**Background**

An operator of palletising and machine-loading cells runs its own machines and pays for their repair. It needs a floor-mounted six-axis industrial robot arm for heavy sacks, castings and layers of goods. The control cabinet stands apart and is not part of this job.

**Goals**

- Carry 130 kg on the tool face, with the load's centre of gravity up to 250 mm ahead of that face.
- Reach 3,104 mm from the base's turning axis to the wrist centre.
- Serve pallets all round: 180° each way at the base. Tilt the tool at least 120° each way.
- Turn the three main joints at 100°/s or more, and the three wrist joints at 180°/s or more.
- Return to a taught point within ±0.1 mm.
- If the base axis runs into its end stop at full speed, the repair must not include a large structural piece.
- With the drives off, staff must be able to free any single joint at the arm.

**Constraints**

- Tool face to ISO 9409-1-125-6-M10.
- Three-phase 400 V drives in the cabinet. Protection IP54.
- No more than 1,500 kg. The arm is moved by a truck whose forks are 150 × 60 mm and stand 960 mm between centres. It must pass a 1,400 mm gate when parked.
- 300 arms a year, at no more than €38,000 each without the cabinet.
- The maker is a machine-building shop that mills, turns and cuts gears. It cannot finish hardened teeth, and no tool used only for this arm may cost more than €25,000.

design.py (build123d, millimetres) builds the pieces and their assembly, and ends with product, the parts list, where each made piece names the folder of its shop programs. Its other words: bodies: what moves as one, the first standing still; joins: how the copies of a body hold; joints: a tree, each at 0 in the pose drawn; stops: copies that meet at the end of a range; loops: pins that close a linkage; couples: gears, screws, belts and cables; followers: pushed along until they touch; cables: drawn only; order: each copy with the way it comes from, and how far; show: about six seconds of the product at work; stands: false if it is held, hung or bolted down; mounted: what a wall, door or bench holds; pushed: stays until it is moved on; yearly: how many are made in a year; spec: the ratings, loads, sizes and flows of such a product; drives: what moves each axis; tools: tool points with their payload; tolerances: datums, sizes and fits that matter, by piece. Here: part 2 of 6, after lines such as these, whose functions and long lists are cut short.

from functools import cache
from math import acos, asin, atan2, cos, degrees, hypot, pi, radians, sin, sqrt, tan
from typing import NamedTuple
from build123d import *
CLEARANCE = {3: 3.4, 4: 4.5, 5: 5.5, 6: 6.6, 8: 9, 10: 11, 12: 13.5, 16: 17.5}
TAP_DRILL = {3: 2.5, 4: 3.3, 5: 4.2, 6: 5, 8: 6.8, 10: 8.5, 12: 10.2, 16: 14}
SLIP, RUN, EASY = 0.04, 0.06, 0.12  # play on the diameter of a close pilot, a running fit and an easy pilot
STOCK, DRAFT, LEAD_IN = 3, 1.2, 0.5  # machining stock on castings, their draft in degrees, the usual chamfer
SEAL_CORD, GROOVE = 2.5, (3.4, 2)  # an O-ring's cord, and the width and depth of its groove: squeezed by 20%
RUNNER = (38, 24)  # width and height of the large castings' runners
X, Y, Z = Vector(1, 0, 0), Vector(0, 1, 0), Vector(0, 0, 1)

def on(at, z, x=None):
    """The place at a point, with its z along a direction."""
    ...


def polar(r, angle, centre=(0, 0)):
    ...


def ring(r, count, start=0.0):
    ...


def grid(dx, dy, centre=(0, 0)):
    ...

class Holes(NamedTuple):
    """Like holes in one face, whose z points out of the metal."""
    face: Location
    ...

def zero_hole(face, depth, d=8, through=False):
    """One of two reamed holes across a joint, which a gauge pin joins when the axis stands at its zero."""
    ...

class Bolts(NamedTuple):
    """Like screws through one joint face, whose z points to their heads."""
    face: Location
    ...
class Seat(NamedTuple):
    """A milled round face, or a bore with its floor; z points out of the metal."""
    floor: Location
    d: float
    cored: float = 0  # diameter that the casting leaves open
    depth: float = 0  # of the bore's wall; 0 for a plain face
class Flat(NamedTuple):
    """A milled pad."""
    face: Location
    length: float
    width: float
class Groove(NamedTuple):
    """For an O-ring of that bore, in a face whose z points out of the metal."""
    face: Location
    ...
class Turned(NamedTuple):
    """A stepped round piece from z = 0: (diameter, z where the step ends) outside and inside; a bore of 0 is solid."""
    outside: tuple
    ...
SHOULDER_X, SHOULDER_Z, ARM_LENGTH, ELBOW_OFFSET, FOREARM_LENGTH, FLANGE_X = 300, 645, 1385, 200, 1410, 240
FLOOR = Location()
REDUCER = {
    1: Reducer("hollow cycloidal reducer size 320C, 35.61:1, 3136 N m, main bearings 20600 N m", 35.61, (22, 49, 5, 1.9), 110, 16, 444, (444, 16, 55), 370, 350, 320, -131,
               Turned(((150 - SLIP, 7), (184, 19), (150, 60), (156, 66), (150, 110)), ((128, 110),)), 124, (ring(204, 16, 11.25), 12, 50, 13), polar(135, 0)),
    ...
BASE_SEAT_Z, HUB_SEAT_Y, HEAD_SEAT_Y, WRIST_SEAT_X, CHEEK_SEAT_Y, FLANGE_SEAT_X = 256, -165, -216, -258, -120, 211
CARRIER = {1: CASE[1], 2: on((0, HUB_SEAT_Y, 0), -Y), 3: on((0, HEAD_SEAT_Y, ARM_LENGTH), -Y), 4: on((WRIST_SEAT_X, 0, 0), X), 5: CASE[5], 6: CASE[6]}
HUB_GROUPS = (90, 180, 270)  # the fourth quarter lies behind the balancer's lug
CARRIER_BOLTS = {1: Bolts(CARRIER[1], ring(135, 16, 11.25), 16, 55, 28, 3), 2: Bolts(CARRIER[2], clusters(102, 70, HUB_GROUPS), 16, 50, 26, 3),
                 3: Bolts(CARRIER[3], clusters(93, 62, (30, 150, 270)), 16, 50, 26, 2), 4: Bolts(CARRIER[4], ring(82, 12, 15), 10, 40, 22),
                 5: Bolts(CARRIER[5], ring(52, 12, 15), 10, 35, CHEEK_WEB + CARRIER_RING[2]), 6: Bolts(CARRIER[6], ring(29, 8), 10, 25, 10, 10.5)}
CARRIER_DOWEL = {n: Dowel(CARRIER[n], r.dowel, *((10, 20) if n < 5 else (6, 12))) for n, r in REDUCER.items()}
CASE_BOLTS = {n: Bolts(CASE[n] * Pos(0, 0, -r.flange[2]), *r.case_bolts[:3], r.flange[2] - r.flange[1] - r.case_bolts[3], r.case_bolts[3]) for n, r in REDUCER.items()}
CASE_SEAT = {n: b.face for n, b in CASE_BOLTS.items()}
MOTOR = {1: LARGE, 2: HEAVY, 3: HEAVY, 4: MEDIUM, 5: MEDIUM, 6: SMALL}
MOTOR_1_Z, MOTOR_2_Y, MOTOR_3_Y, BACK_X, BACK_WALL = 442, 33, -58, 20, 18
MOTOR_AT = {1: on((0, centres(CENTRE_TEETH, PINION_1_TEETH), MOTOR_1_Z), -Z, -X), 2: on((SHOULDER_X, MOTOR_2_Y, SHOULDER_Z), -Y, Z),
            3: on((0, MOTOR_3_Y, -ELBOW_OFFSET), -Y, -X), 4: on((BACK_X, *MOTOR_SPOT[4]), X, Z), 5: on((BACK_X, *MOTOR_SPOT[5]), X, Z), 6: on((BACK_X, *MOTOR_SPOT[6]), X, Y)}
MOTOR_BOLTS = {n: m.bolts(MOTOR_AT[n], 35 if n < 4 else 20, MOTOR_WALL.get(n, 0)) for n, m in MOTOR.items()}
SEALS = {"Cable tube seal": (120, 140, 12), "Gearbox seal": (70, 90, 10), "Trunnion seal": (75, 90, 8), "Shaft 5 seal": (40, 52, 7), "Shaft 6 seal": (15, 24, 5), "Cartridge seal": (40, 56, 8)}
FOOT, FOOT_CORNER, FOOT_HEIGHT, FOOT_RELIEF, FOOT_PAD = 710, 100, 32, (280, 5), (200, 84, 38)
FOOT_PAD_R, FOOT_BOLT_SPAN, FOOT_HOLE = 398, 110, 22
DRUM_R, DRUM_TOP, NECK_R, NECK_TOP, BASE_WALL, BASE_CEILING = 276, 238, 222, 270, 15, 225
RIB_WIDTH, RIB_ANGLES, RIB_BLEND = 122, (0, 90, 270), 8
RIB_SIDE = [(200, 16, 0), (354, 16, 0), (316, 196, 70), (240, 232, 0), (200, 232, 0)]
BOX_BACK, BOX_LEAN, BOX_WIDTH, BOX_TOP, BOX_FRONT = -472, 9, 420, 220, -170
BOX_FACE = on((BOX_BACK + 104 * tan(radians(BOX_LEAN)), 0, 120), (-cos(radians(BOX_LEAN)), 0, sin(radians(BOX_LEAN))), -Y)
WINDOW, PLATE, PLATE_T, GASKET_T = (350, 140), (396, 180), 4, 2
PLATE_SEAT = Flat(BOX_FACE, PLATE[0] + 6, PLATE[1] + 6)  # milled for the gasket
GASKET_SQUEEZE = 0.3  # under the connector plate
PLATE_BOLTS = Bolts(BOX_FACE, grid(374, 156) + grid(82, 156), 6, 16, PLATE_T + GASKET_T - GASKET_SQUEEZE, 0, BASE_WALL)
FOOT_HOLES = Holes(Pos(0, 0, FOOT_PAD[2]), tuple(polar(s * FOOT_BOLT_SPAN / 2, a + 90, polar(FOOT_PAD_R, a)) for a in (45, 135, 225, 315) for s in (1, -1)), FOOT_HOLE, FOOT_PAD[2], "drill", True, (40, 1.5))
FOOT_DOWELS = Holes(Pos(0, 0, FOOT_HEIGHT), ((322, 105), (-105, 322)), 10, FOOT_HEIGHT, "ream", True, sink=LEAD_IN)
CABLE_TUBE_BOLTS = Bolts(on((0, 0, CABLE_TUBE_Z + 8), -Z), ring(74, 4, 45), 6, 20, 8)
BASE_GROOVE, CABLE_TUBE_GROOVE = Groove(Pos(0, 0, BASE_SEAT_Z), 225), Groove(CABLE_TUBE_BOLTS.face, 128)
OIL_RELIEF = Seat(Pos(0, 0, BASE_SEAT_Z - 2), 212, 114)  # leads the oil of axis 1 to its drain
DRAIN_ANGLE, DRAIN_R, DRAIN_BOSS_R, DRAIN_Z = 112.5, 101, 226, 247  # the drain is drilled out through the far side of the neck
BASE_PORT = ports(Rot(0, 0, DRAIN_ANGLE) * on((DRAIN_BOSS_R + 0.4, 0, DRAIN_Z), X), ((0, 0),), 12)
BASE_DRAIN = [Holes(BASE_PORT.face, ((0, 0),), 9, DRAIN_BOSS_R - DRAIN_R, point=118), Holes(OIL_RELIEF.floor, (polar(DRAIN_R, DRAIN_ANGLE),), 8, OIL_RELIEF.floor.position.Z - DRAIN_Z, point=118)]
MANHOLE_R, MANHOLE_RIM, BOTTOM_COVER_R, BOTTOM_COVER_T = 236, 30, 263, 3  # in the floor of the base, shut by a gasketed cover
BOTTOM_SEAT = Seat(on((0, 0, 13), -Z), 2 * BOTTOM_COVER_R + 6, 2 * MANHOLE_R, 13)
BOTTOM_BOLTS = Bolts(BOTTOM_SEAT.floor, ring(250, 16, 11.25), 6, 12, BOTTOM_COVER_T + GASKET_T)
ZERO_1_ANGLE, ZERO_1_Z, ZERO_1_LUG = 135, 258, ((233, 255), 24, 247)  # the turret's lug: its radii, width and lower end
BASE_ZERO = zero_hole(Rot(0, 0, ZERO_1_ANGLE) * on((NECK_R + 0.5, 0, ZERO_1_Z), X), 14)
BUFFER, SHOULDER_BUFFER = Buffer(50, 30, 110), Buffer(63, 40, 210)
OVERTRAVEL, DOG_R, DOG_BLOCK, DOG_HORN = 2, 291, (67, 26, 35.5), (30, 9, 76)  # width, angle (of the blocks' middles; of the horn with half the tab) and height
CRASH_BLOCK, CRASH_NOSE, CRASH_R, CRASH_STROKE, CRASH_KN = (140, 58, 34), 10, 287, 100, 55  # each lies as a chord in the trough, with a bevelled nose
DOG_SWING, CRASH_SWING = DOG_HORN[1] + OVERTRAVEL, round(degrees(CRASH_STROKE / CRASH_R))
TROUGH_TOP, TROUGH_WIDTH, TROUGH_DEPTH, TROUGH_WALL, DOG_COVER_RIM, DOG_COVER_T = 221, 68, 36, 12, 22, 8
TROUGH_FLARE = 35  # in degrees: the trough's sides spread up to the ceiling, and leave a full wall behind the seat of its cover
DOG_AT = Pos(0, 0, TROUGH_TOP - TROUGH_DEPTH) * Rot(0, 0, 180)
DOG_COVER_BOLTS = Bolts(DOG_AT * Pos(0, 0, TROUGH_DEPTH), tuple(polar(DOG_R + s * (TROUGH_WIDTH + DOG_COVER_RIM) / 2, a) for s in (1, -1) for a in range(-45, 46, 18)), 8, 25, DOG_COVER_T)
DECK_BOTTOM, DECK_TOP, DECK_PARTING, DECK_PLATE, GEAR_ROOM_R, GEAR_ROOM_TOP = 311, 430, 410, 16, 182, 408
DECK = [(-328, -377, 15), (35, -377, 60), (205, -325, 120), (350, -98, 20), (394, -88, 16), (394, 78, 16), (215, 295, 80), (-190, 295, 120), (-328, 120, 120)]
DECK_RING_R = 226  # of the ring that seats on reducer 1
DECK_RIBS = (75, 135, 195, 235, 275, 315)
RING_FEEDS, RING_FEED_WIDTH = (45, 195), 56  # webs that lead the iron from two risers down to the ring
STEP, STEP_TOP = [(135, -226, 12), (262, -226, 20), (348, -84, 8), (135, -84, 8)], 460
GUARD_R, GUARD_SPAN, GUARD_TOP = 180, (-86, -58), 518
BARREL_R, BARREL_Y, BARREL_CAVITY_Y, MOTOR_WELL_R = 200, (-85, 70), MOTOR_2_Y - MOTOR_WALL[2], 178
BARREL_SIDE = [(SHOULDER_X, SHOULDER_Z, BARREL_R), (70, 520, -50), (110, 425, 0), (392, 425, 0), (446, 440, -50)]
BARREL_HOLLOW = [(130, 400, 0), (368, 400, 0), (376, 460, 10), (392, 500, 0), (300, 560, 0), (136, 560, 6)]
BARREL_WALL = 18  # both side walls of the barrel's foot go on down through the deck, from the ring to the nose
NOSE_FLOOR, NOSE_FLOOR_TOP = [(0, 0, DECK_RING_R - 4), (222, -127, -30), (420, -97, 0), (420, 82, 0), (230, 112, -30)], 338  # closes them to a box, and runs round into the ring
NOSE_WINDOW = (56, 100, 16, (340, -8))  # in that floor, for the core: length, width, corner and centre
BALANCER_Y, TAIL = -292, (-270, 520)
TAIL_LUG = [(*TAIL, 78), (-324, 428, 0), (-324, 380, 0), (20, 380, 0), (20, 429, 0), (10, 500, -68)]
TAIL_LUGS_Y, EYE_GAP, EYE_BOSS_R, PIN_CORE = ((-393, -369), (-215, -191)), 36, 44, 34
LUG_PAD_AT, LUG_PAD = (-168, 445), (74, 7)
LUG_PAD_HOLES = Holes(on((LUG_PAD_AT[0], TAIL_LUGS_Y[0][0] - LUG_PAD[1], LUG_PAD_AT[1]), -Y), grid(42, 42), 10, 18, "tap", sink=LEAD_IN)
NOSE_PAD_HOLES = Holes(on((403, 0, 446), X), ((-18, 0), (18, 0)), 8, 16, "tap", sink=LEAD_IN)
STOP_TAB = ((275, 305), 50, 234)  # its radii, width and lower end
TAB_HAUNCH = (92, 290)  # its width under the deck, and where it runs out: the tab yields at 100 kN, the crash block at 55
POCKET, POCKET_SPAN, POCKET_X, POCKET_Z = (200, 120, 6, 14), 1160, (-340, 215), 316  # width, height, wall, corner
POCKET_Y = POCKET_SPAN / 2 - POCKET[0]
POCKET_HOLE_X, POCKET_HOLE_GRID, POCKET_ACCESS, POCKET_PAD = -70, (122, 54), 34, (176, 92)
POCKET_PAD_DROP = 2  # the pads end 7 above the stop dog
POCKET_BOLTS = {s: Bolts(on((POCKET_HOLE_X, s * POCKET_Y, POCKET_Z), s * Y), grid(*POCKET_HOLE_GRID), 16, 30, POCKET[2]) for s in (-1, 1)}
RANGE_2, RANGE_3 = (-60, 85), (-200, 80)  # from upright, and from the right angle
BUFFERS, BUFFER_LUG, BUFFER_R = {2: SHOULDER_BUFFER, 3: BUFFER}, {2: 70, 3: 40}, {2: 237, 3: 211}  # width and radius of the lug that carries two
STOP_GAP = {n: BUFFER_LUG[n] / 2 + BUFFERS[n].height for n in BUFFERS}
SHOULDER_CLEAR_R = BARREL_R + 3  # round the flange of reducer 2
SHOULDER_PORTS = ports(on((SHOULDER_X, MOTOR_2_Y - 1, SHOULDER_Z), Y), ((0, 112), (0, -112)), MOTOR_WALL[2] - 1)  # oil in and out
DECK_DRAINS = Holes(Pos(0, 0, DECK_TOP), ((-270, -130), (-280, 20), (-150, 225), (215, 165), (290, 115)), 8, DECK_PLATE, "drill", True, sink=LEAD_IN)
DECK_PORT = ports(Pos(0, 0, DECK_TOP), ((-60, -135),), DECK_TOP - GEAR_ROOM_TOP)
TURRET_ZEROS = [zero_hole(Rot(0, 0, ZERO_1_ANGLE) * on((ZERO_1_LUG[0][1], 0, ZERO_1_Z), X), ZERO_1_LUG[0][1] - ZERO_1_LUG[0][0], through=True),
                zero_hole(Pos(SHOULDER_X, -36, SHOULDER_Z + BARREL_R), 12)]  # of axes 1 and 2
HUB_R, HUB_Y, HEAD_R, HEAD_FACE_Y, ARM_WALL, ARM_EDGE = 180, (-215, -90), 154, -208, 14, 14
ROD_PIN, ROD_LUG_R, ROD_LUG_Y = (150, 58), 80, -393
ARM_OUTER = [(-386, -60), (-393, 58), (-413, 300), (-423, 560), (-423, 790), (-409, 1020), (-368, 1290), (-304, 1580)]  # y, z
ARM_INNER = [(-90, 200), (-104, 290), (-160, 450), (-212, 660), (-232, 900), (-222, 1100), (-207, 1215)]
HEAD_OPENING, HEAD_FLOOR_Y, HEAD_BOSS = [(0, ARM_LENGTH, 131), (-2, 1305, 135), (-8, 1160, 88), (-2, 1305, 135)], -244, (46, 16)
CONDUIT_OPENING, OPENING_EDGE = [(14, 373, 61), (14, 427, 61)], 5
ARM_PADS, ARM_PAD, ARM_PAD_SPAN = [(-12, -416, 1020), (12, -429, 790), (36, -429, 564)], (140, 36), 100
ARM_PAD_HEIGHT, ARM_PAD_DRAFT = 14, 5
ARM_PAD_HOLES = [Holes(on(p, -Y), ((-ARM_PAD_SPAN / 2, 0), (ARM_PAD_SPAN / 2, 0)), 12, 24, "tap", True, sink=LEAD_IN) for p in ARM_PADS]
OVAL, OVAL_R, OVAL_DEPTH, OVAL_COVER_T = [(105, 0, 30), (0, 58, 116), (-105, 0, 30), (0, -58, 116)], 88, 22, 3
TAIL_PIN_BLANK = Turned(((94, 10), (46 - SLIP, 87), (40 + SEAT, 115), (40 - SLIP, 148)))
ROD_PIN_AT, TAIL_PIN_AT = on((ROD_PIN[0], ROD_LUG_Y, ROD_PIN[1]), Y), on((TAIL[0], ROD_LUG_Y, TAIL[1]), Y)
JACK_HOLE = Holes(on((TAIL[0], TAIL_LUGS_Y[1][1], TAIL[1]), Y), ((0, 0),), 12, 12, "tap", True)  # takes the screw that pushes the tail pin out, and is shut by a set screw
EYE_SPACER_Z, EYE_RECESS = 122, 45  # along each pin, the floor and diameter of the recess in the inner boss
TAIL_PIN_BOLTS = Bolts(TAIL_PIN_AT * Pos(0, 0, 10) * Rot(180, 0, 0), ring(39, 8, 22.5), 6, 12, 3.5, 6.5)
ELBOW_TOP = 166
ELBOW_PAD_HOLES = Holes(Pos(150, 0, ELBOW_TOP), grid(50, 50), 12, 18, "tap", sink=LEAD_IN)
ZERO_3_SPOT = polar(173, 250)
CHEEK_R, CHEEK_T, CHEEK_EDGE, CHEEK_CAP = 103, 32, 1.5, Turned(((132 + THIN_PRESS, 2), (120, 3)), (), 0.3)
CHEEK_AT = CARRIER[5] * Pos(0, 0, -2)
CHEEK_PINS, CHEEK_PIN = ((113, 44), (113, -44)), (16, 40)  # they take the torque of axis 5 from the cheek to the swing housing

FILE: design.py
CHEEK_PIN_HOLES = {side: Holes(CHEEK_AT * Rot(90 + 90 * side, 0, 0), CHEEK_PINS, CHEEK_PIN[0], CHEEK_PIN[1] / 2, "ream") for side in (-1, 1)}
CHEEK_LABEL = (96, 34, 76)
CHEEK_MARK = Holes(CHEEK_AT * Pos(0, 0, CHEEK_T), ((0, -91),), 6, 12, "tap")  # takes the zeroing gauge
SLEEVE_X, SLEEVE = 190, Turned(((170, 20),), ((REDUCER[6].nose + EASY, 16), (120, 20)), 1)  # it slips over the reducer's nose, and comes off by hand for the case screws
SLEEVE_SCREW = (6, 20)  # a set screw stands out at the top and at the bottom
SLEEVE_HOLES = [Holes(Rot(0, 0, a) * on((SLEEVE.outside[0][0] / 2, 0, 8), X), ((0, 0),), SLEEVE_SCREW[0], (SLEEVE.outside[0][0] - REDUCER[6].nose) / 2, "tap", True) for a in (-90, 90)]
TOOL_FLANGE = Turned(((116, 2), (176, 22.5), (160, 31)), ((110, 2), (0, 22.5), (80, 31)))  # ISO 9409-1-125-6-M10: pilot 160 h8 and recess 80 H7, each 8 long behind its lead-in
TOOL_FLANGE_AT = CARRIER[6] * Pos(0, 0, -2)
TOOL_FLANGE_GROOVE = Groove(on((0, 0, TOOL_FLANGE.inside[0][1]), -Z), 25)  # seals the bore of the carrier
TOOL_HOLES = Holes(Pos(0, 0, TOOL_FLANGE.length), ring(62.5, 6, 0), 10, 16, "tap")
TOOL_PIN_HOLE = Holes(TOOL_HOLES.face, (polar(62.5, 90),), 10, 12, "ream")

# ---------------------------------------------------------------- conduit clamps, brackets and the connector plate
CONDUIT, CLAMP_RING, CLAMP_FOOT, CLAMP_HEIGHT, CLAMP_SPOTS = 64, (88, 28), (66, 36, 6), 48, ((-23, 0), (23, 0))
CONDUIT_Y, CONDUIT_Z = -16, 92  # where the conduit lies in the base
BASE_CLAMP_BOLTS = Bolts(on((-205, CONDUIT_Y, CONDUIT_Z + CLAMP_HEIGHT), -Z), CLAMP_SPOTS, 6, 20, CLAMP_FOOT[2])
LEADS = {"encoder 2": (33, 24, 8), "power 2": (13, 36, 14), "power 1": (-13, 36, 14), "encoder 1": (-33, 24, 8), "earth": (-44, 6, 5)}  # x, y and diameter in the cable tube
LEAD_CLAMP, LEAD_JAW = [(0, 0, 87), (55, 63, 8), (-55, 63, 8)], (2.5, 54)  # its outline; the radius of a jaw, and its angle from the way in
LEAD_SPLIT, SLIT, SLIT_ANGLE = 1, 0.15, -15  # between the clamp's halves; the seal's slits, and the way of the one from the conduit to the edge
LEAD_CLAMP_T, LEAD_SEAL_T, WIDE_WASHER = 8, 3, (18, 6.4, 1.6)  # DIN 9021
LEAD_CLAMP_BOLTS = Bolts(Pos(0, 0, MOTOR_1_Z), tuple(polar(78, a) for a in (15, -60, 165, 240)), 6, 25, LEAD_SEAL_T + LEAD_CLAMP_T + WIDE_WASHER[2])
POST = Turned(((20, 44),), ((CLEARANCE[6], 44),))


def on_skirt(k, along, z, inward=0.0):
    """A place on the drafted side of the deck that starts at its corner k."""
    (x0, y0, _), (x1, y1, _) = DECK[k:k + 2]
    side = Pos(x0, y0, DECK_PARTING) * Rot(0, 0, degrees(atan2(y1 - y0, x1 - x0)) - 90) * Pos(-inward, 0, 0)
    return side * Rot(0, DRAFT if z < DECK_PARTING else -DRAFT, 0) * on((0, along, z - DECK_PARTING), X, -Y)


POST_BOSS = (84, 32, 464, 0.5)  # length, width, top, set back from the deck's side
POST_FACES = [on_skirt(7, 111, 405), on_skirt(6, 120, 446, POST_BOSS[3]), on_skirt(4, 43, 378)]  # rear, far side, nose
POST_BOLTS = [Bolts(f, CLAMP_SPOTS, 6, 65, POST.length + CLAMP_FOOT[2]) for f in POST_FACES]
BRACKET_T, BRACKET_WIDTH, BRACKET_BEND = 6, 40, 10


class Bracket(NamedTuple):
    """Bent strip along +y from the origin: straight legs with the bends between them (up is positive), and a wing on the first leg."""
    legs: tuple
    bends: tuple
    wing: list
    spots: tuple
    side: int  # the face of the last leg that carries the clamp: 1 above, -1 below

    def leg(self, k):
        """The place at the start of a leg, on the underside."""
        place = Location()
        for length, angle in zip(self.legs[:k], self.bends):
            r = BRACKET_BEND + BRACKET_T if angle > 0 else -BRACKET_BEND
            place = place * Pos(0, length, r) * Rot(angle, 0, 0) * Pos(0, 0, -r)
        return place

    def clamp_face(self):
        face = self.leg(len(self.bends)) * Pos(0, self.legs[-1] - CLAMP_FOOT[0] / 2 - 1, BRACKET_T * (self.side > 0))
        return face * Rot(0, 90 - 90 * self.side, 0) * Rot(0, 0, 90)


ARM_BRACKET = Bracket((76, 70), (-32,), [(-20, 76, 0), (-20, 22, 8), (60, -8, 30), (98, -8, 8), (92, 68, 8), (20, 60, 8), (20, 76, 0)], ((76, 8), (72, 48)), 1)
ARM_BRACKET_AT = on((CONDUIT_OPENING[0][0], -419, 232), -Y)
HEAD_BRACKET = Bracket((76, 56, 70), (90, -112), [(-20, 76, 0), (-20, 30, 4), (-38, 24, 8), (-38, 0, 10), (38, 0, 10), (38, 24, 8), (20, 30, 4), (20, 76, 0)], ((-26, 12), (26, 12)), 1)
HEAD_BRACKET_AT = on((-6, HEAD_FLOOR_Y - HEAD_BOSS[1], ARM_LENGTH + 12), -Y, -X)
ELBOW_BRACKET = [(112, -42, 10), (308, -48, 12), (314, 40, 12), (160, 42, 12), (160, 184, 12), (100, 184, 12), (112, 42, 10)]  # its far wing holds the air outlets clear of the casting
ELBOW_BRACKET_AT = Pos(0, 0, ELBOW_TOP)
ARM_BRACKET_BOLTS = Bolts(ARM_BRACKET_AT, ARM_BRACKET.spots, 8, 16, BRACKET_T)
HEAD_BRACKET_BOLTS = Bolts(HEAD_BRACKET_AT, HEAD_BRACKET.spots, 8, 16, BRACKET_T)
ELBOW_BRACKET_BOLTS = Bolts(ELBOW_PAD_HOLES.face, ELBOW_PAD_HOLES.spots, 12, 20, BRACKET_T)
CLAMP_FACES = {"arm": ARM_BRACKET_AT * ARM_BRACKET.clamp_face(), "head": HEAD_BRACKET_AT * HEAD_BRACKET.clamp_face(), "elbow": Pos(274, -8, ELBOW_TOP + BRACKET_T) * Rot(0, 0, 76)}
CLAMP_BOLTS = {k: Bolts(f, CLAMP_SPOTS, 6, 12, CLAMP_FOOT[2], 0, BRACKET_T) for k, f in CLAMP_FACES.items()}

PANEL = BOX_FACE * Pos(0, 0, GASKET_T - GASKET_SQUEEZE)  # the inner face of the connector plate
SOCKET_X, SOCKET_PITCH, SOCKET_LEVER = -76, 70, (57, 24, 4)  # the connectors stand upright, 13 apart over their levers: a lever's width, reach and thickness
SOCKETS = {name: ((SOCKET_X + k * SOCKET_PITCH, 0), span) for name, k, span in (("Cabinet connector", -1, 130), ("Signal connector", 0, 103), ("Wrist motor connector", 1, 103))}  # place, and the span of the screws of sizes 24B and 16B
SOCKET_WIDTH, SOCKET_FLANGE_T, SOCKET_CUTOUT, SOCKET_ROWS = 43, 5, 35, 32
SOCKET_BOLTS = Bolts(Pos(0, 0, PLATE_T), tuple(p for spot, span in SOCKETS.values() for p in grid(SOCKET_ROWS, span, spot)), 4, 10, SOCKET_FLANGE_T, 0, PLATE_T)
BOARD_SPOT, GUARD_SPOT = (122, 0), (106, -15)
BUTTON_SPOTS, BUTTON_HOLE = tuple((GUARD_SPOT[0], GUARD_SPOT[1] + 16 * (k - 2.5)) for k in range(6)), 8.3
BUTTON_THREAD = (8, 10, 0.75)  # diameter, length, pitch
GUARD, GUARD_SLOT, GUARD_SPACER = (112, 52), (98, 18), (12, 6.4, 12)  # the plate over the buttons, whose slot lets only a fingertip through, and its spacers
GUARD_BOLTS = Bolts(PANEL * Pos(*GUARD_SPOT, PLATE_T) * Rot(0, 0, 90), ((0, -18), (0, 18)), 6, 20, GUARD_SPACER[2] + PLATE_T, 0, PLATE_T)
AIR_SPOTS, ELBOW_AIR_SPOTS, AIR_HOLE, AIR_THREAD = ((48, 40), (48, 8)), ((144, 168), (116, 168)), 16.5, (16, 14, 1)
UNION_NUT = (16, 19, 5)  # thread, across flats, height
EARTH_SPOT, EARTH_STUD, LOCK_WASHER_T, EARTH_LUG = (48, -40), 12, 0.7, (1, 14, 12)  # the lug's thickness, and the offset and height of its barrel
EARTH_BOLTS = {link: Bolts(face, ((0, 0),), 6, 12, LOCK_WASHER_T + EARTH_LUG[0])  # each link that carries a motor or a connector has its own earth
               for link, face in (("Base", on((-176, 70, BASE_CEILING), -Z)), ("Turret", Pos(-112, 4, DECK_TOP)), ("Elbow", Pos(70, 92, 162) * Rot(0, 0, 180)))}
BOARD, BOARD_CORNER, BOARD_HOLES, STANDOFF = (130, 96, 1.6), 2, grid(120, 86), (4.2, 30)
BOARD_WIRES = tuple((round(y - BOARD_SPOT[1]), x - BOARD_SPOT[0]) for x, y in BUTTON_SPOTS)  # where the buttons' wires are soldered
BOARD_AT = PANEL * Pos(*BOARD_SPOT, PLATE_T - STANDOFF[1]) * Rot(0, 0, 90) * Rot(180, 0, 0)
BOARD_CELL, CELL_PEGS = (44, 0), (6, 23.25, 2.6)  # the holder of an AA cell, and where its two pegs go
BOARD_PLUGS = {"cabinet": (-24, 38), "brakes": (-22, -38), "encoders": (58, 0)}
BOARD_BOLTS = Bolts(BOARD_AT, BOARD_HOLES, 3, 8, BOARD[2])


# ---------------------------------------------------------------- outlines and features
def tangents(rounds):
    """The straights of a belt that runs anticlockwise round (x, y, radius); a negative radius is hollow. Each is (start, end, angle of its outward normal)."""
    lines = []
    for (x0, y0, r0), (x1, y1, r1) in zip(rounds, rounds[1:] + rounds[:1]):
        a = degrees(atan2(y1 - y0, x1 - x0) - acos((r0 - r1) / hypot(x1 - x0, y1 - y0)))
        lines.append((polar(r0, a, (x0, y0)), polar(r1, a, (x1, y1)), a))
    return lines


def corners(points):
    """The belt of a polygon whose corners (x, y, radius) are rounded."""
    rounds = []
    for a, (x, y, r), b in zip(points[-1:] + points[:-1], points, points[1:] + points[:1]):
        u, v = Vector(a[0] - x, a[1] - y).normalized(), Vector(b[0] - x, b[1] - y).normalized()
        centre = (u + v).normalized() * r / sin(acos(u.dot(v)) / 2)
        rounds.append((x + centre.X, y + centre.Y, r if v.cross(u).Z > 0 else -r))
    return rounds


def rectangle(length, width, r, centre=(0, 0)):
    return [(x, y, r) for x, y in grid(length - 2 * r, width - 2 * r, centre)]


def slot(length, width):
    return [((length - width) / 2, 0, width / 2), ((width - length) / 2, 0, width / 2)]


def sector(r, width, half, beyond, corner):
    """A piece of a ring round the origin, toward +x; each end lies parallel to the radius at the half angle, so far beyond it."""
    inner, outer = r - width / 2, r + width / 2
    ends = [(d, half + degrees(asin((beyond - corner) / d))) for d in (outer - corner + 0.05, inner + corner + 0.05)]
    return [(0, 0, outer), *[(*polar(d, a), corner) for d, a in ends], (0, 0, -inner), *[(*polar(d, -a), corner) for d, a in ends[::-1]]]


def inset(rounds, by, least=4):
    """The same belt, further in."""
    lines, moved = tangents(rounds), []
    for (x, y, r), (_, _, a), (_, _, b) in zip(rounds, lines[-1:] + lines[:-1], lines):
        back = max(by + least - r, 0) if r >= 0 else 0
        half = ((b - a + 180) % 360 - 180) / 2
        moved.append((*polar(-back / cos(radians(half)), a + half, (x, y)), r - by + back))
    return moved


def outline(rounds, place=Location()):
    """The face inside a belt."""
    if len(rounds) == 1:
        return place * Pos(*rounds[0][:2]) * Face(Wire.make_circle(rounds[0][2]))
    lines, edges = tangents(rounds), []
    for (x, y, r), (_, start, a), (end, onward, b) in zip(rounds, lines[-1:] + lines[:-1], lines):
        if r:
            turn = (b - a) % 360 if r > 0 else -((a - b) % 360)
            edges.append(Edge.make_three_point_arc(start, polar(r, a + turn / 2, (x, y)), end))
        edges.append(Edge.make_line(end, onward))
    return place * Face(Wire(edges))


def section(points, place=Location()):
    """The half section (radius, z) or (radius, z, corner) of a round piece about the z of a place."""
    points = [p for p, q in zip(points, points[1:] + points[:1]) if p[:2] != q[:2]]
    if sum(p[0] * q[1] - q[0] * p[1] for p, q in zip(points, points[1:] + points[:1])) < 0:
        points = points[::-1]
    return outline(corners([(*p, 0)[:3] for p in points]) if any(len(p) > 2 for p in points) else [(*p, 0) for p in points], place * Rot(90, 0, 0))


def spin(points, place=Location(), mode=Mode.ADD):
    revolve(section(points, place), Axis(place.position, Plane(place).z_dir), mode=mode)


def prism(rounds, place, z0, z1, taper=0.0, mode=Mode.ADD):
    """Extrudes a belt from one height of a place to another, with draft."""
    extrude(outline(rounds, place * Pos(0, 0, z0)), abs(z1 - z0), dir=Plane(place).z_dir * (z1 - z0), taper=taper, mode=mode)


def flare(rounds, place, z0, z1, angle, mode=Mode.ADD):
    """Lofts a belt from one height of a place to another, wider by that angle."""
    loft([outline(inset(rounds, -abs(z - z0) * tan(radians(angle)), 1), place * Pos(0, 0, z)) for z in (z0, z1)], ruled=True, mode=mode)


def disc(place, d, z0, z1, mode=Mode.ADD):
    with Locations(place * Pos(0, 0, (z0 + z1) / 2)):
        Cylinder(d / 2, abs(z1 - z0), mode=mode)


def block(x, y, z, place=Location(), mode=Mode.ADD):
    with Locations(place * Pos(sum(x) / 2, sum(y) / 2, sum(z) / 2)):
        Box(abs(x[1] - x[0]), abs(y[1] - y[0]), abs(z[1] - z[0]), mode=mode)


def drilled_depth(holes):
    """To the end of the drill's full diameter."""
    if holes.kind == "tap":
        return holes.depth + (4 if holes.through else 3) * holes.pitch
    return holes.depth + (1 if holes.through or holes.kind in ("ream", "bore") else 0)


def drill_size(holes):
    return {"tap": holes.d - holes.fine if holes.fine else TAP_DRILL.get(holes.d), "ream": holes.d - 0.15, "bore": holes.d - 0.6}.get(holes.kind, holes.d)


def drill(*groups):
    """Cuts groups of holes; threads are plain, at their major diameter."""
    tools = []
    for holes in groups:
        r, core, deep = holes.d / 2, (holes.d if holes.kind == "ream" else drill_size(holes)) / 2, drilled_depth(holes)
        wide, sunk = holes.counterbore or (holes.d, 0)
        full = holes.depth + (2 * holes.pitch if holes.through and holes.kind == "tap" else 0)
        points = [(0, 0), (wide / 2 + holes.sink, 0)] + [(wide / 2, -holes.sink)] * bool(holes.sink)
        points += [(wide / 2, -sunk), (r, -sunk)] * bool(sunk) + [(r, -full), (core, -full)] * (r != core) + [(core, -deep), (0, -deep - core / tan(radians((holes.point if holes.d < 26 else 118) / 2)))]
        tool = Solid.revolve(section(points), 360, Axis.Z)
        tools += [place * tool for place in holes.places()]
    add(tools, mode=Mode.SUBTRACT)


def gate_pad(gate):
    """Where the runner meets a casting that has no milled face for it."""
    block((-14, 0), (-RUNNER[0] / 2 - 2, RUNNER[0] / 2 + 2), (-RUNNER[1] / 2 - 1, RUNNER[1] / 2 + 1), gate)


def mark_lug(hole, r, root=0.85):
    """The lug that takes the gauge with which an axis is zeroed."""
    prism([(x, y, r) for x, y in hole.spots] + [(x * root, y * root, r + 2) for x, y in hole.spots[::-1]], hole.face, 0, -hole.depth)


def cut_behind(face, d, outer):
    """Cuts the back of a flange, where the screws' heads bear."""
    spin([(d / 2, 0), (outer / 2, 0), (outer / 2, 2 * STOCK), (d / 2, 2 * STOCK)], face, Mode.SUBTRACT)


def cut_clip_groove(place, clip):
    spin([(clip.groove / 2, 0), (clip.rim / 2, 0), (clip.rim / 2, clip.width), (clip.groove / 2, clip.width)], place, Mode.SUBTRACT)


def machine(*cuts):
    """Cuts the stock off seats and pads, and grooves into them; each bore gets its lead-in."""
    for cut in cuts:
        if isinstance(cut, Flat):
            block((-cut.length / 2, cut.length / 2), (-cut.width / 2, cut.width / 2), (0, STOCK + 0.5), cut.face, Mode.SUBTRACT)
        elif isinstance(cut, Groove):
            spin([(r, z) for z, radii in ((0, cut.radii), (-GROOVE[1], cut.radii[::-1])) for r in radii], cut.face, Mode.SUBTRACT)
        elif cut.depth:
            r, h = cut.d / 2, cut.depth
            spin([(0, 0), (r, 0), (r, h - LEAD_IN), (r + LEAD_IN, h), (0, h)], cut.floor, Mode.SUBTRACT)
        else:
            disc(cut.floor, cut.d, 0, STOCK + 0.5, Mode.SUBTRACT)


def core_out(*seats):
    """The cored room of bores, with stock on wall and floor."""
    for seat in seats:
        disc(seat.floor, seat.d - 2 * STOCK, STOCK, seat.depth + STOCK + 1)


def bore(face, d, depth, cored):
    return Seat(face * Pos(0, 0, -depth), d, cored, depth)


def flank(module, teeth, backlash, addendum=1.0):
    """(radius, half the tooth's angle) up an involute flank of 20 degrees, from the root circle."""
    pitch, angle = module * teeth / 2, radians(20)
    base, root, tip = pitch * cos(angle), pitch - 1.25 * module, pitch + addendum * module
    half = lambda r: degrees((pi * module / 2 - backlash) / (2 * pitch) + tan(angle) - angle - tan(acos(base / r)) + acos(base / r))
    start = max(base, root)
    return [(root, half(start))] * (root < start) + [(r, half(r)) for r in (start, (2 * start + tip) / 3, (start + 2 * tip) / 3, tip)]


def cut_teeth(gear):
    """Cuts the gaps of spur teeth; a tooth points along +x."""
    points, step = flank(gear.module, gear.teeth, gear.backlash), 360 / gear.teeth
    left, right = ([polar(r, turn + way * a) for r, a in points] for turn, way in ((0, 1), (step, -1)))
    outer = [polar(gear.tip / 2 + 1, a) for a in (points[-1][1], step - points[-1][1])]
    edges = [Edge.make_spline([Vector(*p) for p in side[-4:]]) for side in (left, right)]
    for chain in ([left[-1], *outer, right[-1]], left[-4::-1] + right[:-3]):
        edges += [Edge.make_line(p, q) for p, q in zip(chain, chain[1:])]
    gap = Solid.extrude(Pos(0, 0, gear.z0 - 0.2) * Face(Wire(edges)), (0, 0, gear.z1 - gear.z0 + 0.4))
    with PolarLocations(0, gear.teeth):
        add(gap, mode=Mode.SUBTRACT)


def cut_spline(teeth, neck):
    d, z0, z1 = neck
    spin([(d / 2, z0), (teeth.tip / 2 + 0.2, z0), (teeth.tip / 2 + 0.2, z1), (d / 2, z1)], mode=Mode.SUBTRACT)
    cut_teeth(teeth)


def spline_flanks(gear):
    """The flanks of the broach that cuts a hub for these teeth, anticlockwise."""
    points = flank(gear.module, gear.teeth, gear.backlash, 1.15)[-4:]
    return [[polar(r, k * 360 / gear.teeth + side * a) for r, a in points[::-side]] for k in range(gear.teeth) for side in (-1, 1)]


def cut_hub_spline(gear):
    flanks = spline_flanks(gear)
    edges = [edge for side, following in zip(flanks, flanks[1:] + flanks[:1]) for edge in (Edge.make_spline([Vector(*p) for p in side]), Edge.make_line(side[-1], following[0]))]
    extrude(Pos(0, 0, gear.z0) * Face(Wire(edges)), gear.z1 - gear.z0, dir=Z, mode=Mode.SUBTRACT)


def cut_keyways(*keys):
    for key in keys:
        block((0, key.roof), (-key.width / 2, key.width / 2), (key.z0, key.z1), mode=Mode.SUBTRACT)


def cut_key_slots(keys):
    for key in keys:
        prism(slot(key.z1 - key.z0, key.width), key.seat(), 0, key.sizes[0], mode=Mode.SUBTRACT)


def add_key(key):
    """A motor's h9 key, which bears on both flanks of a P9 keyway, as DIN 6885 has it for a drive that reverses."""
    prism(slot(key.z1 - key.z0, key.width), key.seat(), 0, key.sizes[0])


def edges_at(part, axis, value):
    """The edges that lie in the plane across an axis at a value."""
    return [e for e in part.edges() if all(abs((e @ t).dot(axis) - value) < 1e-3 for t in (0, 0.5, 1))]


def break_rims(part, *places):
    """Chamfers the outlines of the milled faces at these places."""
    flats = part.faces().filter_by(GeomType.PLANE)
    chamfer([e for place in places for e in flats.sort_by_distance(place.position)[0].outer_wire().edges()], LEAD_IN)


SIDE = on((0, 0, 0), -Y)  # sketches in x and z; their heights run toward -y
END = on((0, 0, 0), X)  # sketches in y and z; their heights run along x
ALONG_Y = on((0, 0, 0), Y)


# ---------------------------------------------------------------- base
BASE_PARTING = FOOT_HEIGHT / 2
BASE_GATE = on((200, FOOT / 2 + 2, BASE_PARTING), Z, Y)
BASE_TOP_CUTS = [Seat(Pos(0, 0, NECK_TOP), 2 * NECK_R + 8, REDUCER[1].carrier - 6), bore(Pos(0, 0, NECK_TOP), REDUCER[1].carrier, NECK_TOP - BASE_SEAT_Z, 114),
                 bore(OIL_RELIEF.floor, 120, OIL_RELIEF.floor.position.Z - BASE_CEILING + 1, 114)]
TROUGH = sector(DOG_R, TROUGH_WIDTH, DOG_BLOCK[1] + DOG_SWING, CRASH_BLOCK[0] / 2, 11)
DOG_COVER, DOG_COVER_SEAT = inset(TROUGH, -DOG_COVER_RIM), inset(TROUGH, -DOG_COVER_RIM - 2)
FOOT_SOLE = (FOOT - FOOT_RELIEF[0]) / 2
BASE_UNDER_CUTS = [*[Flat(on((x, y, 0), -Z), FOOT_SOLE + 4, FOOT_SOLE + 4) for x, y in grid(FOOT - FOOT_SOLE, FOOT - FOOT_SOLE)], BOTTOM_SEAT, bore(on((0, 0, BASE_CEILING), -Z), 174, 2, 114)]


def box_side(by=0):
    """The connector box from the side."""
    lean = tan(radians(BOX_LEAN))
    back = BOX_BACK + by / cos(radians(BOX_LEAN))
    return corners([(back, BASE_PARTING, 0), (BOX_FRONT, BASE_PARTING, 0), (BOX_FRONT - 4, 182 - by, 10), (-250, 182 - by, 10), (-285, BOX_TOP - by, 10), (back + (BOX_TOP - by - BASE_PARTING) * lean, BOX_TOP - by, 5)])

@cache
def base_casting():
    with BuildPart() as rib:
        prism(corners(RIB_SIDE), SIDE, -RIB_WIDTH, RIB_WIDTH)
        prism(rectangle(900, RIB_WIDTH, 0), FLOOR, BASE_PARTING, DRUM_TOP + 10, DRAFT, Mode.INTERSECT)
        fillet([e for e in rib.edges() if abs((e @ 0.5).Y) > 50 and (e @ 0.5).X > 210 and (e @ 0.5).Z > 20], 7)
    with BuildPart() as box:
        prism(box_side(), SIDE, -BOX_WIDTH, BOX_WIDTH)
        prism(rectangle(1200, BOX_WIDTH, 0), FLOOR, BASE_PARTING, BOX_TOP + 10, DRAFT, Mode.INTERSECT)
        fillet([e for e in box.edges() if abs((e @ 0.5).Y) > 150 and (e @ 0.5).Z > 20], 4)
    with BuildPart() as pads:
        for a in (45, 135, 225, 315):
            prism(slot(*FOOT_PAD[:2]), Rot(0, 0, a + 90) * Pos(0, -FOOT_PAD_R, 0), FOOT_HEIGHT - 1, FOOT_PAD[2], 10)
        prism(inset(rectangle(FOOT, FOOT, FOOT_CORNER), 5), FLOOR, FOOT_HEIGHT - 1, FOOT_PAD[2] + 1, 10, Mode.INTERSECT)
    with BuildPart() as drum:
        spin([(0, 20), (DRUM_R + 14, 20), (DRUM_R + 14, FOOT_HEIGHT), (DRUM_R, FOOT_HEIGHT, 10), (DRUM_R - 8, DRUM_TOP - 8, 36), (NECK_R + 1, DRUM_TOP + 4, 6), (NECK_R, NECK_TOP + STOCK), (0, NECK_TOP + STOCK)], Rot(0, 0, 180))
        add([Rot(0, 0, a) * rib.part for a in RIB_ANGLES])
        fillet([e for e in drum.edges(Select.NEW) if (e @ 0.5).Z > FOOT_HEIGHT + 0.01], RIB_BLEND)
    with BuildPart() as body:
        prism(rectangle(FOOT, FOOT, FOOT_CORNER), FLOOR, BASE_PARTING, FOOT_HEIGHT, 2)
        fillet(edges_at(body, Z, FOOT_HEIGHT), 4)
        prism(rectangle(FOOT, FOOT, FOOT_CORNER), FLOOR, BASE_PARTING, -STOCK, 2)
        for angle in (0, 90):
            prism(rectangle(FOOT + 50, FOOT_RELIEF[0], 0), Rot(0, 0, angle), -STOCK, FOOT_RELIEF[1], 3, Mode.SUBTRACT)
        add([drum.part, box.part, pads.part])
        prism(rectangle(-BOX_BACK - 340, BOX_WIDTH, 0, ((BOX_BACK - 340) / 2, 0)), FLOOR, BASE_PARTING, FOOT_RELIEF[1], 2)
        prism(rectangle(PLATE_SEAT.length - 2, PLATE_SEAT.width - 2, 8), BOX_FACE, -1, STOCK)
        gate_pad(BASE_GATE)
        flare(inset(DOG_COVER, -5), DOG_COVER_BOLTS.face, STOCK, 40, DRAFT, Mode.SUBTRACT)  # the dog's trough
        flare(DOG_COVER, DOG_COVER_BOLTS.face, STOCK, -TROUGH_DEPTH - TROUGH_WALL, DRAFT)  # its ends stand out of the box as ledges
        flare(inset(TROUGH, STOCK), DOG_COVER_BOLTS.face, STOCK, STOCK - TROUGH_DEPTH, -DRAFT, Mode.SUBTRACT)
        prism(rectangle(16, 26, 4, (DRAIN_BOSS_R - 8, 0)), Rot(0, 0, DRAIN_ANGLE), DRAIN_Z + 10, DRUM_TOP - 4, -DRAFT)
    with BuildPart() as room:  # cored
        spin([(0, BASE_PARTING), (DRUM_R - BASE_WALL, BASE_PARTING), (DRUM_R - BASE_WALL - 8, BASE_CEILING, 40), (0, BASE_CEILING)])
        for a in RIB_ANGLES:
            prism(corners([(230, BASE_PARTING, 0), (338, BASE_PARTING, 0), (302, 188, 50), (230, 205, 0)]), Rot(0, 0, a) * SIDE, BASE_WALL + 4 - RIB_WIDTH / 2, RIB_WIDTH / 2 - BASE_WALL - 4)
        prism(box_side(BASE_WALL), SIDE, BASE_WALL + 3 - BOX_WIDTH / 2, BOX_WIDTH / 2 - BASE_WALL - 3)
        disc(FLOOR, BOTTOM_SEAT.d + 16, 0, MANHOLE_RIM, Mode.SUBTRACT)
        disc(FLOOR, 2 * MANHOLE_R, 0, MANHOLE_RIM + 1)
        disc(BOTTOM_SEAT.floor, BOTTOM_SEAT.d - 2 * STOCK, STOCK, BOTTOM_SEAT.depth + STOCK)
        flare(inset(TROUGH, -TROUGH_WALL), DOG_AT, -TROUGH_WALL, TROUGH_DEPTH + 10, TROUGH_FLARE, Mode.SUBTRACT)
        prism(rectangle(*WINDOW, 12), BOX_FACE, -BASE_WALL - 5, 1)
        prism(rectangle(*CLAMP_FOOT[:2], 8), BASE_CLAMP_BOLTS.face, 0, -90, -2, Mode.SUBTRACT)  # boss of the conduit's first clamp
        core_out(BASE_TOP_CUTS[1])
        disc(FLOOR, 114, BASE_CEILING - 1, NECK_TOP)
    return body.part, room.part


BASE_HOLES = [FOOT_DOWELS, FOOT_HOLES, CARRIER_BOLTS[1].clear()]
BASE_SEAT_HOLES = [CARRIER_DOWEL[1].hole(1), *[bolts.tapped() for bolts in (DOG_COVER_BOLTS, BOTTOM_BOLTS, CABLE_TUBE_BOLTS, PLATE_BOLTS, BASE_CLAMP_BOLTS, EARTH_BOLTS["Base"])], BASE_PORT, *BASE_DRAIN, BASE_ZERO]


def make_base():
    body, room = base_casting()
    with BuildPart() as base:
        add(body)
        add(room, mode=Mode.SUBTRACT)
        machine(*BASE_TOP_CUTS, OIL_RELIEF, BASE_GROOVE, *BASE_UNDER_CUTS, CABLE_TUBE_GROOVE, PLATE_SEAT)
        prism(DOG_COVER_SEAT, DOG_COVER_BOLTS.face, 0, STOCK + 0.5, mode=Mode.SUBTRACT)
        prism(TROUGH, DOG_AT, 0, TROUGH_DEPTH, mode=Mode.SUBTRACT)
        drill(*BASE_HOLES, *BASE_SEAT_HOLES)
    return base.part


# ---------------------------------------------------------------- turret
def pilot(n):
    """The bore that takes a reducer's pilot."""
    r = REDUCER[n]
    return bore(CASE_SEAT[n], r.pilot, min(r.length - r.flange[2] + 1, 23), r.pilot - 2 * STOCK)


def motor_bore(n, wall):
    return bore(MOTOR_AT[n] * Rot(180, 0, 0), MOTOR[n].spigot, wall, MOTOR[n].spigot - 2 * STOCK)


def pin_holes(place, pin):
    """The stepped hole through both lugs of a balancer pin, with the recess for its spacer."""
    face = place * Rot(180, 0, 0)
    return [Holes(face * Pos(0, 0, -10), ((0, 0),), 46, 74, "bore"), Holes(face * Pos(0, 0, -118), ((0, 0),), 40, pin.length - 116, "bore", counterbore=(EYE_RECESS, EYE_SPACER_Z - 118))]


def stop_place(centre, angle):
    """On a joint's axis, x along the buffered lug as it stands at that angle."""
    return SIDE * Pos(*centre) * Rot(0, 0, angle)


MOTOR_1_SPOT = (0, MOTOR_AT[1].position.Y)
TURRET_GATE = on((DECK[0][0] - 2, -60, DECK_PARTING), Z, -X)
TURRET_UNDER_CUTS = [Seat(CASE_SEAT[1], 460, 2 * GEAR_ROOM_R), pilot(1), bore(on((0, 0, GEAR_ROOM_TOP), -Z), *SEALS["Cable tube seal"][1:], 126)]
TURRET_TOP_CUTS = [Flat(Pos(*MOTOR_1_SPOT, MOTOR_1_Z), 188, 188), motor_bore(1, 8)]
POCKET_FLATS = {s: Flat(b.face * Pos(0, s * POCKET_PAD_DROP, 0), POCKET_PAD[0] + 4, POCKET_PAD[1] + 4) for s, b in POCKET_BOLTS.items()}
TURRET_NEAR_CUTS = [Seat(CASE_SEAT[2], 2 * BARREL_R + 1, REDUCER[2].pilot - 6), pilot(2), POCKET_FLATS[-1], bore(TAIL_PIN_AT * Rot(180, 0, 0), 95, 10, PIN_CORE)]
TURRET_FAR_CUTS = [Flat(MOTOR_AT[2] * Rot(180, 0, 0), 186, 186), motor_bore(2, 8), POCKET_FLATS[1]]


@cache
def turret_casting():
    deck = corners(DECK)
    with BuildPart() as barrel:
        prism(BARREL_SIDE, SIDE, -BARREL_Y[1], -BARREL_Y[0])
        fillet([e for e in edges_at(barrel, Y, BARREL_Y[1]) if (e @ 0.5).Z > DECK_TOP], 10)
        disc(CASE_SEAT[2], 2 * BARREL_R - 4, 0, STOCK)
        for angle, way in ((90 - RANGE_2[1] - OVERTRAVEL, -1), (90 - RANGE_2[0] + OVERTRAVEL, 1)):  # stops of axis 2, long enough for buffers that bear the drive
            gap, tip = STOP_GAP[2], BUFFER_R[2] + SHOULDER_BUFFER.d / 2
            lug = [(170, way * gap, 0), (tip, way * gap, 4), (tip - 8, way * (gap + 26), 10), (116, way * (gap + 78), 0)]
            prism(corners(lug[::way]), stop_place((SHOULDER_X, SHOULDER_Z), angle), -BARREL_Y[0] - SHOULDER_BUFFER.d - 3, -BARREL_Y[0] - 1)
        prism(slot(64, 30), NOSE_PAD_HOLES.face, 0, -14)
    with BuildPart() as lugs:
        for y0, y1 in TAIL_LUGS_Y:
            prism(TAIL_LUG, SIDE, -y1, -y0)
        fillet([e for y in (TAIL_LUGS_Y[0][0], TAIL_LUGS_Y[1][1]) for e in edges_at(lugs, Y, y) if (e @ 0.5).Z > 381 and (e @ 0.5).X < 19], 4)
        for way, (y0, y1) in zip((-1, 1), TAIL_LUGS_Y):
            disc(ALONG_Y * Pos(TAIL[0], -TAIL[1], 0), 2 * EYE_BOSS_R, (y0 + y1) / 2, BALANCER_Y + way * EYE_GAP / 2)
        prism(rectangle(LUG_PAD[0], LUG_PAD[0], 12), LUG_PAD_HOLES.face, 0, -LUG_PAD[1] - 1)
    with BuildPart() as body:
        prism(deck, FLOOR, DECK_PARTING, DECK_TOP, DRAFT)
        fillet(edges_at(body, Z, DECK_TOP), 4)
        prism(deck, FLOOR, DECK_PARTING, DECK_BOTTOM + STOCK, DRAFT)
        disc(FLOOR, 2 * DECK_RING_R, DECK_BOTTOM - STOCK, DECK_BOTTOM + 10)
        prism(corners(STEP), FLOOR, DECK_TOP - 1, STEP_TOP, 2)
        fillet(edges_at(body, Z, STEP_TOP), 5)
        disc(CASE_SEAT[2], 2 * SHOULDER_CLEAR_R, -2, 160, Mode.SUBTRACT)
        ends = [polar(GUARD_R, a) for a in GUARD_SPAN]
        prism([(*end, 9) for end in ends], FLOOR, DECK_TOP - 1, GUARD_TOP, 1.5)
        fillet(edges_at(body, Z, GUARD_TOP), 3)
        prism([(0, 0, 88), *rectangle(188, 188, 14, MOTOR_1_SPOT)[3:], *rectangle(188, 188, 14, MOTOR_1_SPOT)[:3]], FLOOR, DECK_TOP - 1, MOTOR_1_Z, 2)
        prism(rectangle(186, 186, 14, MOTOR_1_SPOT), FLOOR, MOTOR_1_Z, MOTOR_1_Z + STOCK, 2)
        prism(rectangle(*POST_BOSS[:2], 5, (POST_FACES[1].position.X, DECK[6][1] - POST_BOSS[3] - POST_BOSS[1] / 2)), FLOOR, DECK_PARTING, POST_BOSS[2], DRAFT)
        gate_pad(TURRET_GATE)
        prism(rectangle(STOP_TAB[0][1] - STOP_TAB[0][0] + 2, STOP_TAB[1] + 2, 3, (sum(STOP_TAB[0]) / 2, 0)), FLOOR, DECK_PLATE + DECK_BOTTOM, STOP_TAB[2], 0.6)
        loft([outline(rectangle(STOP_TAB[0][1] - STOP_TAB[0][0], width, 3, (sum(STOP_TAB[0]) / 2, 0)), Pos(0, 0, z)) for width, z in ((STOP_TAB[1], TAB_HAUNCH[1]), (TAB_HAUNCH[0], DECK_BOTTOM + STOCK))], ruled=True)
        (r0, r1), width, bottom = ZERO_1_LUG
        prism(rectangle(r1 - r0, width, 3, ((r0 + r1) / 2, 0)), Rot(0, 0, ZERO_1_ANGLE), bottom, DECK_BOTTOM + DECK_PLATE, -0.6)
        for side, reach in ((-1, 44), (1, 104)):  # pads of the fork pockets
            y = side * (POCKET_Y + STOCK)
            block((POCKET_HOLE_X - POCKET_PAD[0] / 2, POCKET_HOLE_X + POCKET_PAD[0] / 2), (y, y - side * reach), (POCKET_Z - POCKET_PAD_DROP - POCKET_PAD[1] / 2, POCKET_Z - POCKET_PAD_DROP + POCKET_PAD[1] / 2))
        add([barrel.part, lugs.part])
    with BuildPart() as pockets:  # cored
        prism(inset(deck, 20, 10), FLOOR, DECK_BOTTOM - 10, DECK_TOP - DECK_PLATE)
        prism(corners(BARREL_HOLLOW), SIDE, BARREL_WALL - BARREL_Y[1], -BARREL_WALL - BARREL_Y[0])
        prism(inset(corners(STEP), DECK_PLATE + 1, 6), FLOOR, DECK_PARTING, STEP_TOP - DECK_PLATE)
        disc(SIDE * Pos(SHOULDER_X, SHOULDER_Z), 2 * BARREL_R - 18, -100, 100, Mode.SUBTRACT)
        disc(CASE_SEAT[2], 2 * (SHOULDER_CLEAR_R + DECK_PLATE) - 2, -32, 160, Mode.SUBTRACT)
        spin([(0, 290), (DECK_RING_R, 290), (DECK_RING_R, 346, 6), (GEAR_ROOM_R + 18, 366, 12), (GEAR_ROOM_R + 18, DECK_TOP - 2, 12), (0, DECK_TOP - 2)], mode=Mode.SUBTRACT)
        disc(Pos(*MOTOR_1_SPOT), 140, 346, DECK_TOP, Mode.SUBTRACT)
        prism(rectangle(188, 188, 14, MOTOR_1_SPOT), FLOOR, 402, DECK_TOP, mode=Mode.SUBTRACT)
        for a in DECK_RIBS:
            block((190, 520), (-7, 7), (290, DECK_TOP), Rot(0, 0, a), Mode.SUBTRACT)
        for a in RING_FEEDS:
            block((GEAR_ROOM_R, DECK_RING_R - 4), (-RING_FEED_WIDTH / 2, RING_FEED_WIDTH / 2), (290, DECK_TOP), Rot(0, 0, a), Mode.SUBTRACT)
        for face in POST_FACES:
            block((-38, 38), (-14, 60), (-32, 0), face if Plane(face).y_dir.Z > 0 else face * Rot(0, 0, 180), Mode.SUBTRACT)
        for y in (BARREL_Y[0], BARREL_Y[1] - BARREL_WALL):
            block((170, 420), (y, y + BARREL_WALL), (290, DECK_TOP), mode=Mode.SUBTRACT)
        prism(NOSE_FLOOR, FLOOR, 290, NOSE_FLOOR_TOP, mode=Mode.SUBTRACT)
        prism(rectangle(*NOSE_WINDOW), FLOOR, DECK_BOTTOM - 10, NOSE_FLOOR_TOP + 1)
        block((190, r1 + 3), (-width / 2 - 3, width / 2 + 3), (290, 335), Rot(0, 0, ZERO_1_ANGLE), Mode.SUBTRACT)
        block((POCKET_HOLE_X - POCKET_PAD[0] / 2, POCKET_HOLE_X + POCKET_PAD[0] / 2), (-400, 44 - POCKET_Y - STOCK), (290, 370), mode=Mode.SUBTRACT)
    with BuildPart() as room:  # cored
        spin([(0, DECK_BOTTOM - 10), (GEAR_ROOM_R, DECK_BOTTOM - 10), (GEAR_ROOM_R, GEAR_ROOM_TOP, 10), (63, GEAR_ROOM_TOP), (63, MOTOR_1_Z + 5), (0, MOTOR_1_Z + 5)])
        disc(Pos(*MOTOR_1_SPOT), 108, 362, MOTOR_1_Z + 5)
        cavity = REDUCER[2].pilot / 2 - STOCK
        spin([(0, BARREL_Y[0] - 5), (cavity, BARREL_Y[0] - 5), (cavity, BARREL_CAVITY_Y, 4), (54, BARREL_CAVITY_Y), (54, MOTOR_2_Y - 1), (MOTOR_WELL_R - 4, MOTOR_2_Y - 1, 12),
              (MOTOR_WELL_R, BARREL_Y[1] + 1), (0, BARREL_Y[1] + 1)], ALONG_Y * Pos(SHOULDER_X, -SHOULDER_Z, 0))
        prism(rectangle(182, 182, 12), TURRET_FAR_CUTS[0].face, -2, STOCK, mode=Mode.SUBTRACT)
        disc(TURRET_FAR_CUTS[0].face, 108, -3, STOCK + 1)
        prism(rectangle(130, 44, 12, (POCKET_HOLE_X, 316)), FLOOR, 250, 346)  # between the deck's skirt and the threads of the far pocket's pad
        prism(rectangle(76, 40, 10, (POCKET_HOLE_X, -336)), FLOOR, 250, 372)  # between the threads of the near pocket's pad
        disc(TAIL_PIN_AT, PIN_CORE, -1, TAIL_LUGS_Y[1][1] - ROD_LUG_Y - JACK_HOLE.depth)
        add(pockets.part)
    return body.part, room.part


TURRET_BOLTS = [CASE_BOLTS[1], CASE_BOLTS[2], MOTOR_BOLTS[1], MOTOR_BOLTS[2], *POCKET_BOLTS.values(), TAIL_PIN_BOLTS, *POST_BOLTS, LEAD_CLAMP_BOLTS, EARTH_BOLTS["Turret"]]
TURRET_HOLES = [*[bolts.tapped() for bolts in TURRET_BOLTS], DECK_PORT, LUG_PAD_HOLES, NOSE_PAD_HOLES, JACK_HOLE, *TURRET_ZEROS]
TAIL_PIN_BORES = pin_holes(TAIL_PIN_AT, TAIL_PIN_BLANK)


def make_turret():
    body, room = turret_casting()
    with BuildPart() as turret:
        add(body)
        add(room, mode=Mode.SUBTRACT)
        machine(*TURRET_UNDER_CUTS, *TURRET_TOP_CUTS, *TURRET_NEAR_CUTS, *TURRET_FAR_CUTS)
        break_rims(turret, *[flat.face for flat in POCKET_FLATS.values()], CASE_SEAT[1] * Pos(DECK_RING_R - 1, 0, 0))
        drill(*TURRET_HOLES, *TAIL_PIN_BORES, DECK_DRAINS, SHOULDER_PORTS)
    return turret.part


# ---------------------------------------------------------------- lower arm
BUFFER_AT = {2: (-52, BUFFER_R[2]), 3: (-181, ARM_LENGTH - BUFFER_R[3])}  # y, z
BUFFER_HOLES = {n: [BUFFERS[n].hole(on((s * BUFFER_LUG[n] / 2, y, z), s * X)) for s in (1, -1)] for n, (y, z) in BUFFER_AT.items()}
HEAD_TONGUE = (156, -238)  # width and y of the thick wall behind the head's buffer lug
ARM_ZEROS = [zero_hole(Pos(0, TURRET_ZEROS[1].face.position.Y, BUFFER_R[2] + SHOULDER_BUFFER.d / 2 + 1), SHOULDER_BUFFER.d + 2, through=True),
             zero_hole(on((0, HEAD_TONGUE[1], ARM_LENGTH), -Y) * Pos(*ZERO_3_SPOT), 32, 6, True)]  # of axes 2 and 3
ARM_GATE = on((0, BALANCER_Y, ARM_LENGTH + HEAD_R + 1), Y, Z)
HEAD_FACE = on((0, HEAD_FACE_Y, ARM_LENGTH), Y)
OVAL_PLACES = [on((0, HUB_Y[0], 0), -Y) * Rot(0, 0, a - 90) * Pos(0, OVAL_R, 0) for a in HUB_GROUPS]
ARM_INNER_CUTS = [Seat(HEAD_FACE, 2 * HEAD_R - 10, REDUCER[3].carrier - 6), bore(HEAD_FACE, REDUCER[3].carrier, HEAD_FACE_Y - HEAD_SEAT_Y, 100), bore(on((0, HUB_SEAT_Y + 7, 0), Y), REDUCER[2].carrier, 7, 100)]
ARM_PAD_FOOT = slot(ARM_PAD[0] + 3, ARM_PAD[1] + 3)
ARM_PAD_RIM = inset(ARM_PAD_FOOT, ARM_PAD_HEIGHT * tan(radians(ARM_PAD_DRAFT)))
ARM_OUTER_CUTS = [*[Flat(h.face, ARM_PAD[0] + 4, ARM_PAD[1] + 4) for h in ARM_PAD_HOLES], bore(ROD_PIN_AT * Rot(180, 0, 0) * Pos(0, 0, 8), 113, 18, PIN_CORE)]


def arm_profile(wall=0):
    """The lower arm from the front: its bowed outer face, and the inner face that sweeps from the hub to the head."""
    outer, inner = [Vector(0, y + wall, z) for y, z in ARM_OUTER], [Vector(0, y - wall, z) for y, z in ARM_INNER]
    chain = [inner[-1], Vector(0, inner[-1].Y, outer[-1].Z), outer[-1]], [outer[0], Vector(0, inner[0].Y, outer[0].Z), inner[0]]
    edges = [Edge.make_spline(outer), Edge.make_spline(inner, [Z, Z])] + [Edge.make_line(p, q) for c in chain for p, q in zip(c, c[1:])]
    return Face(Wire(edges))
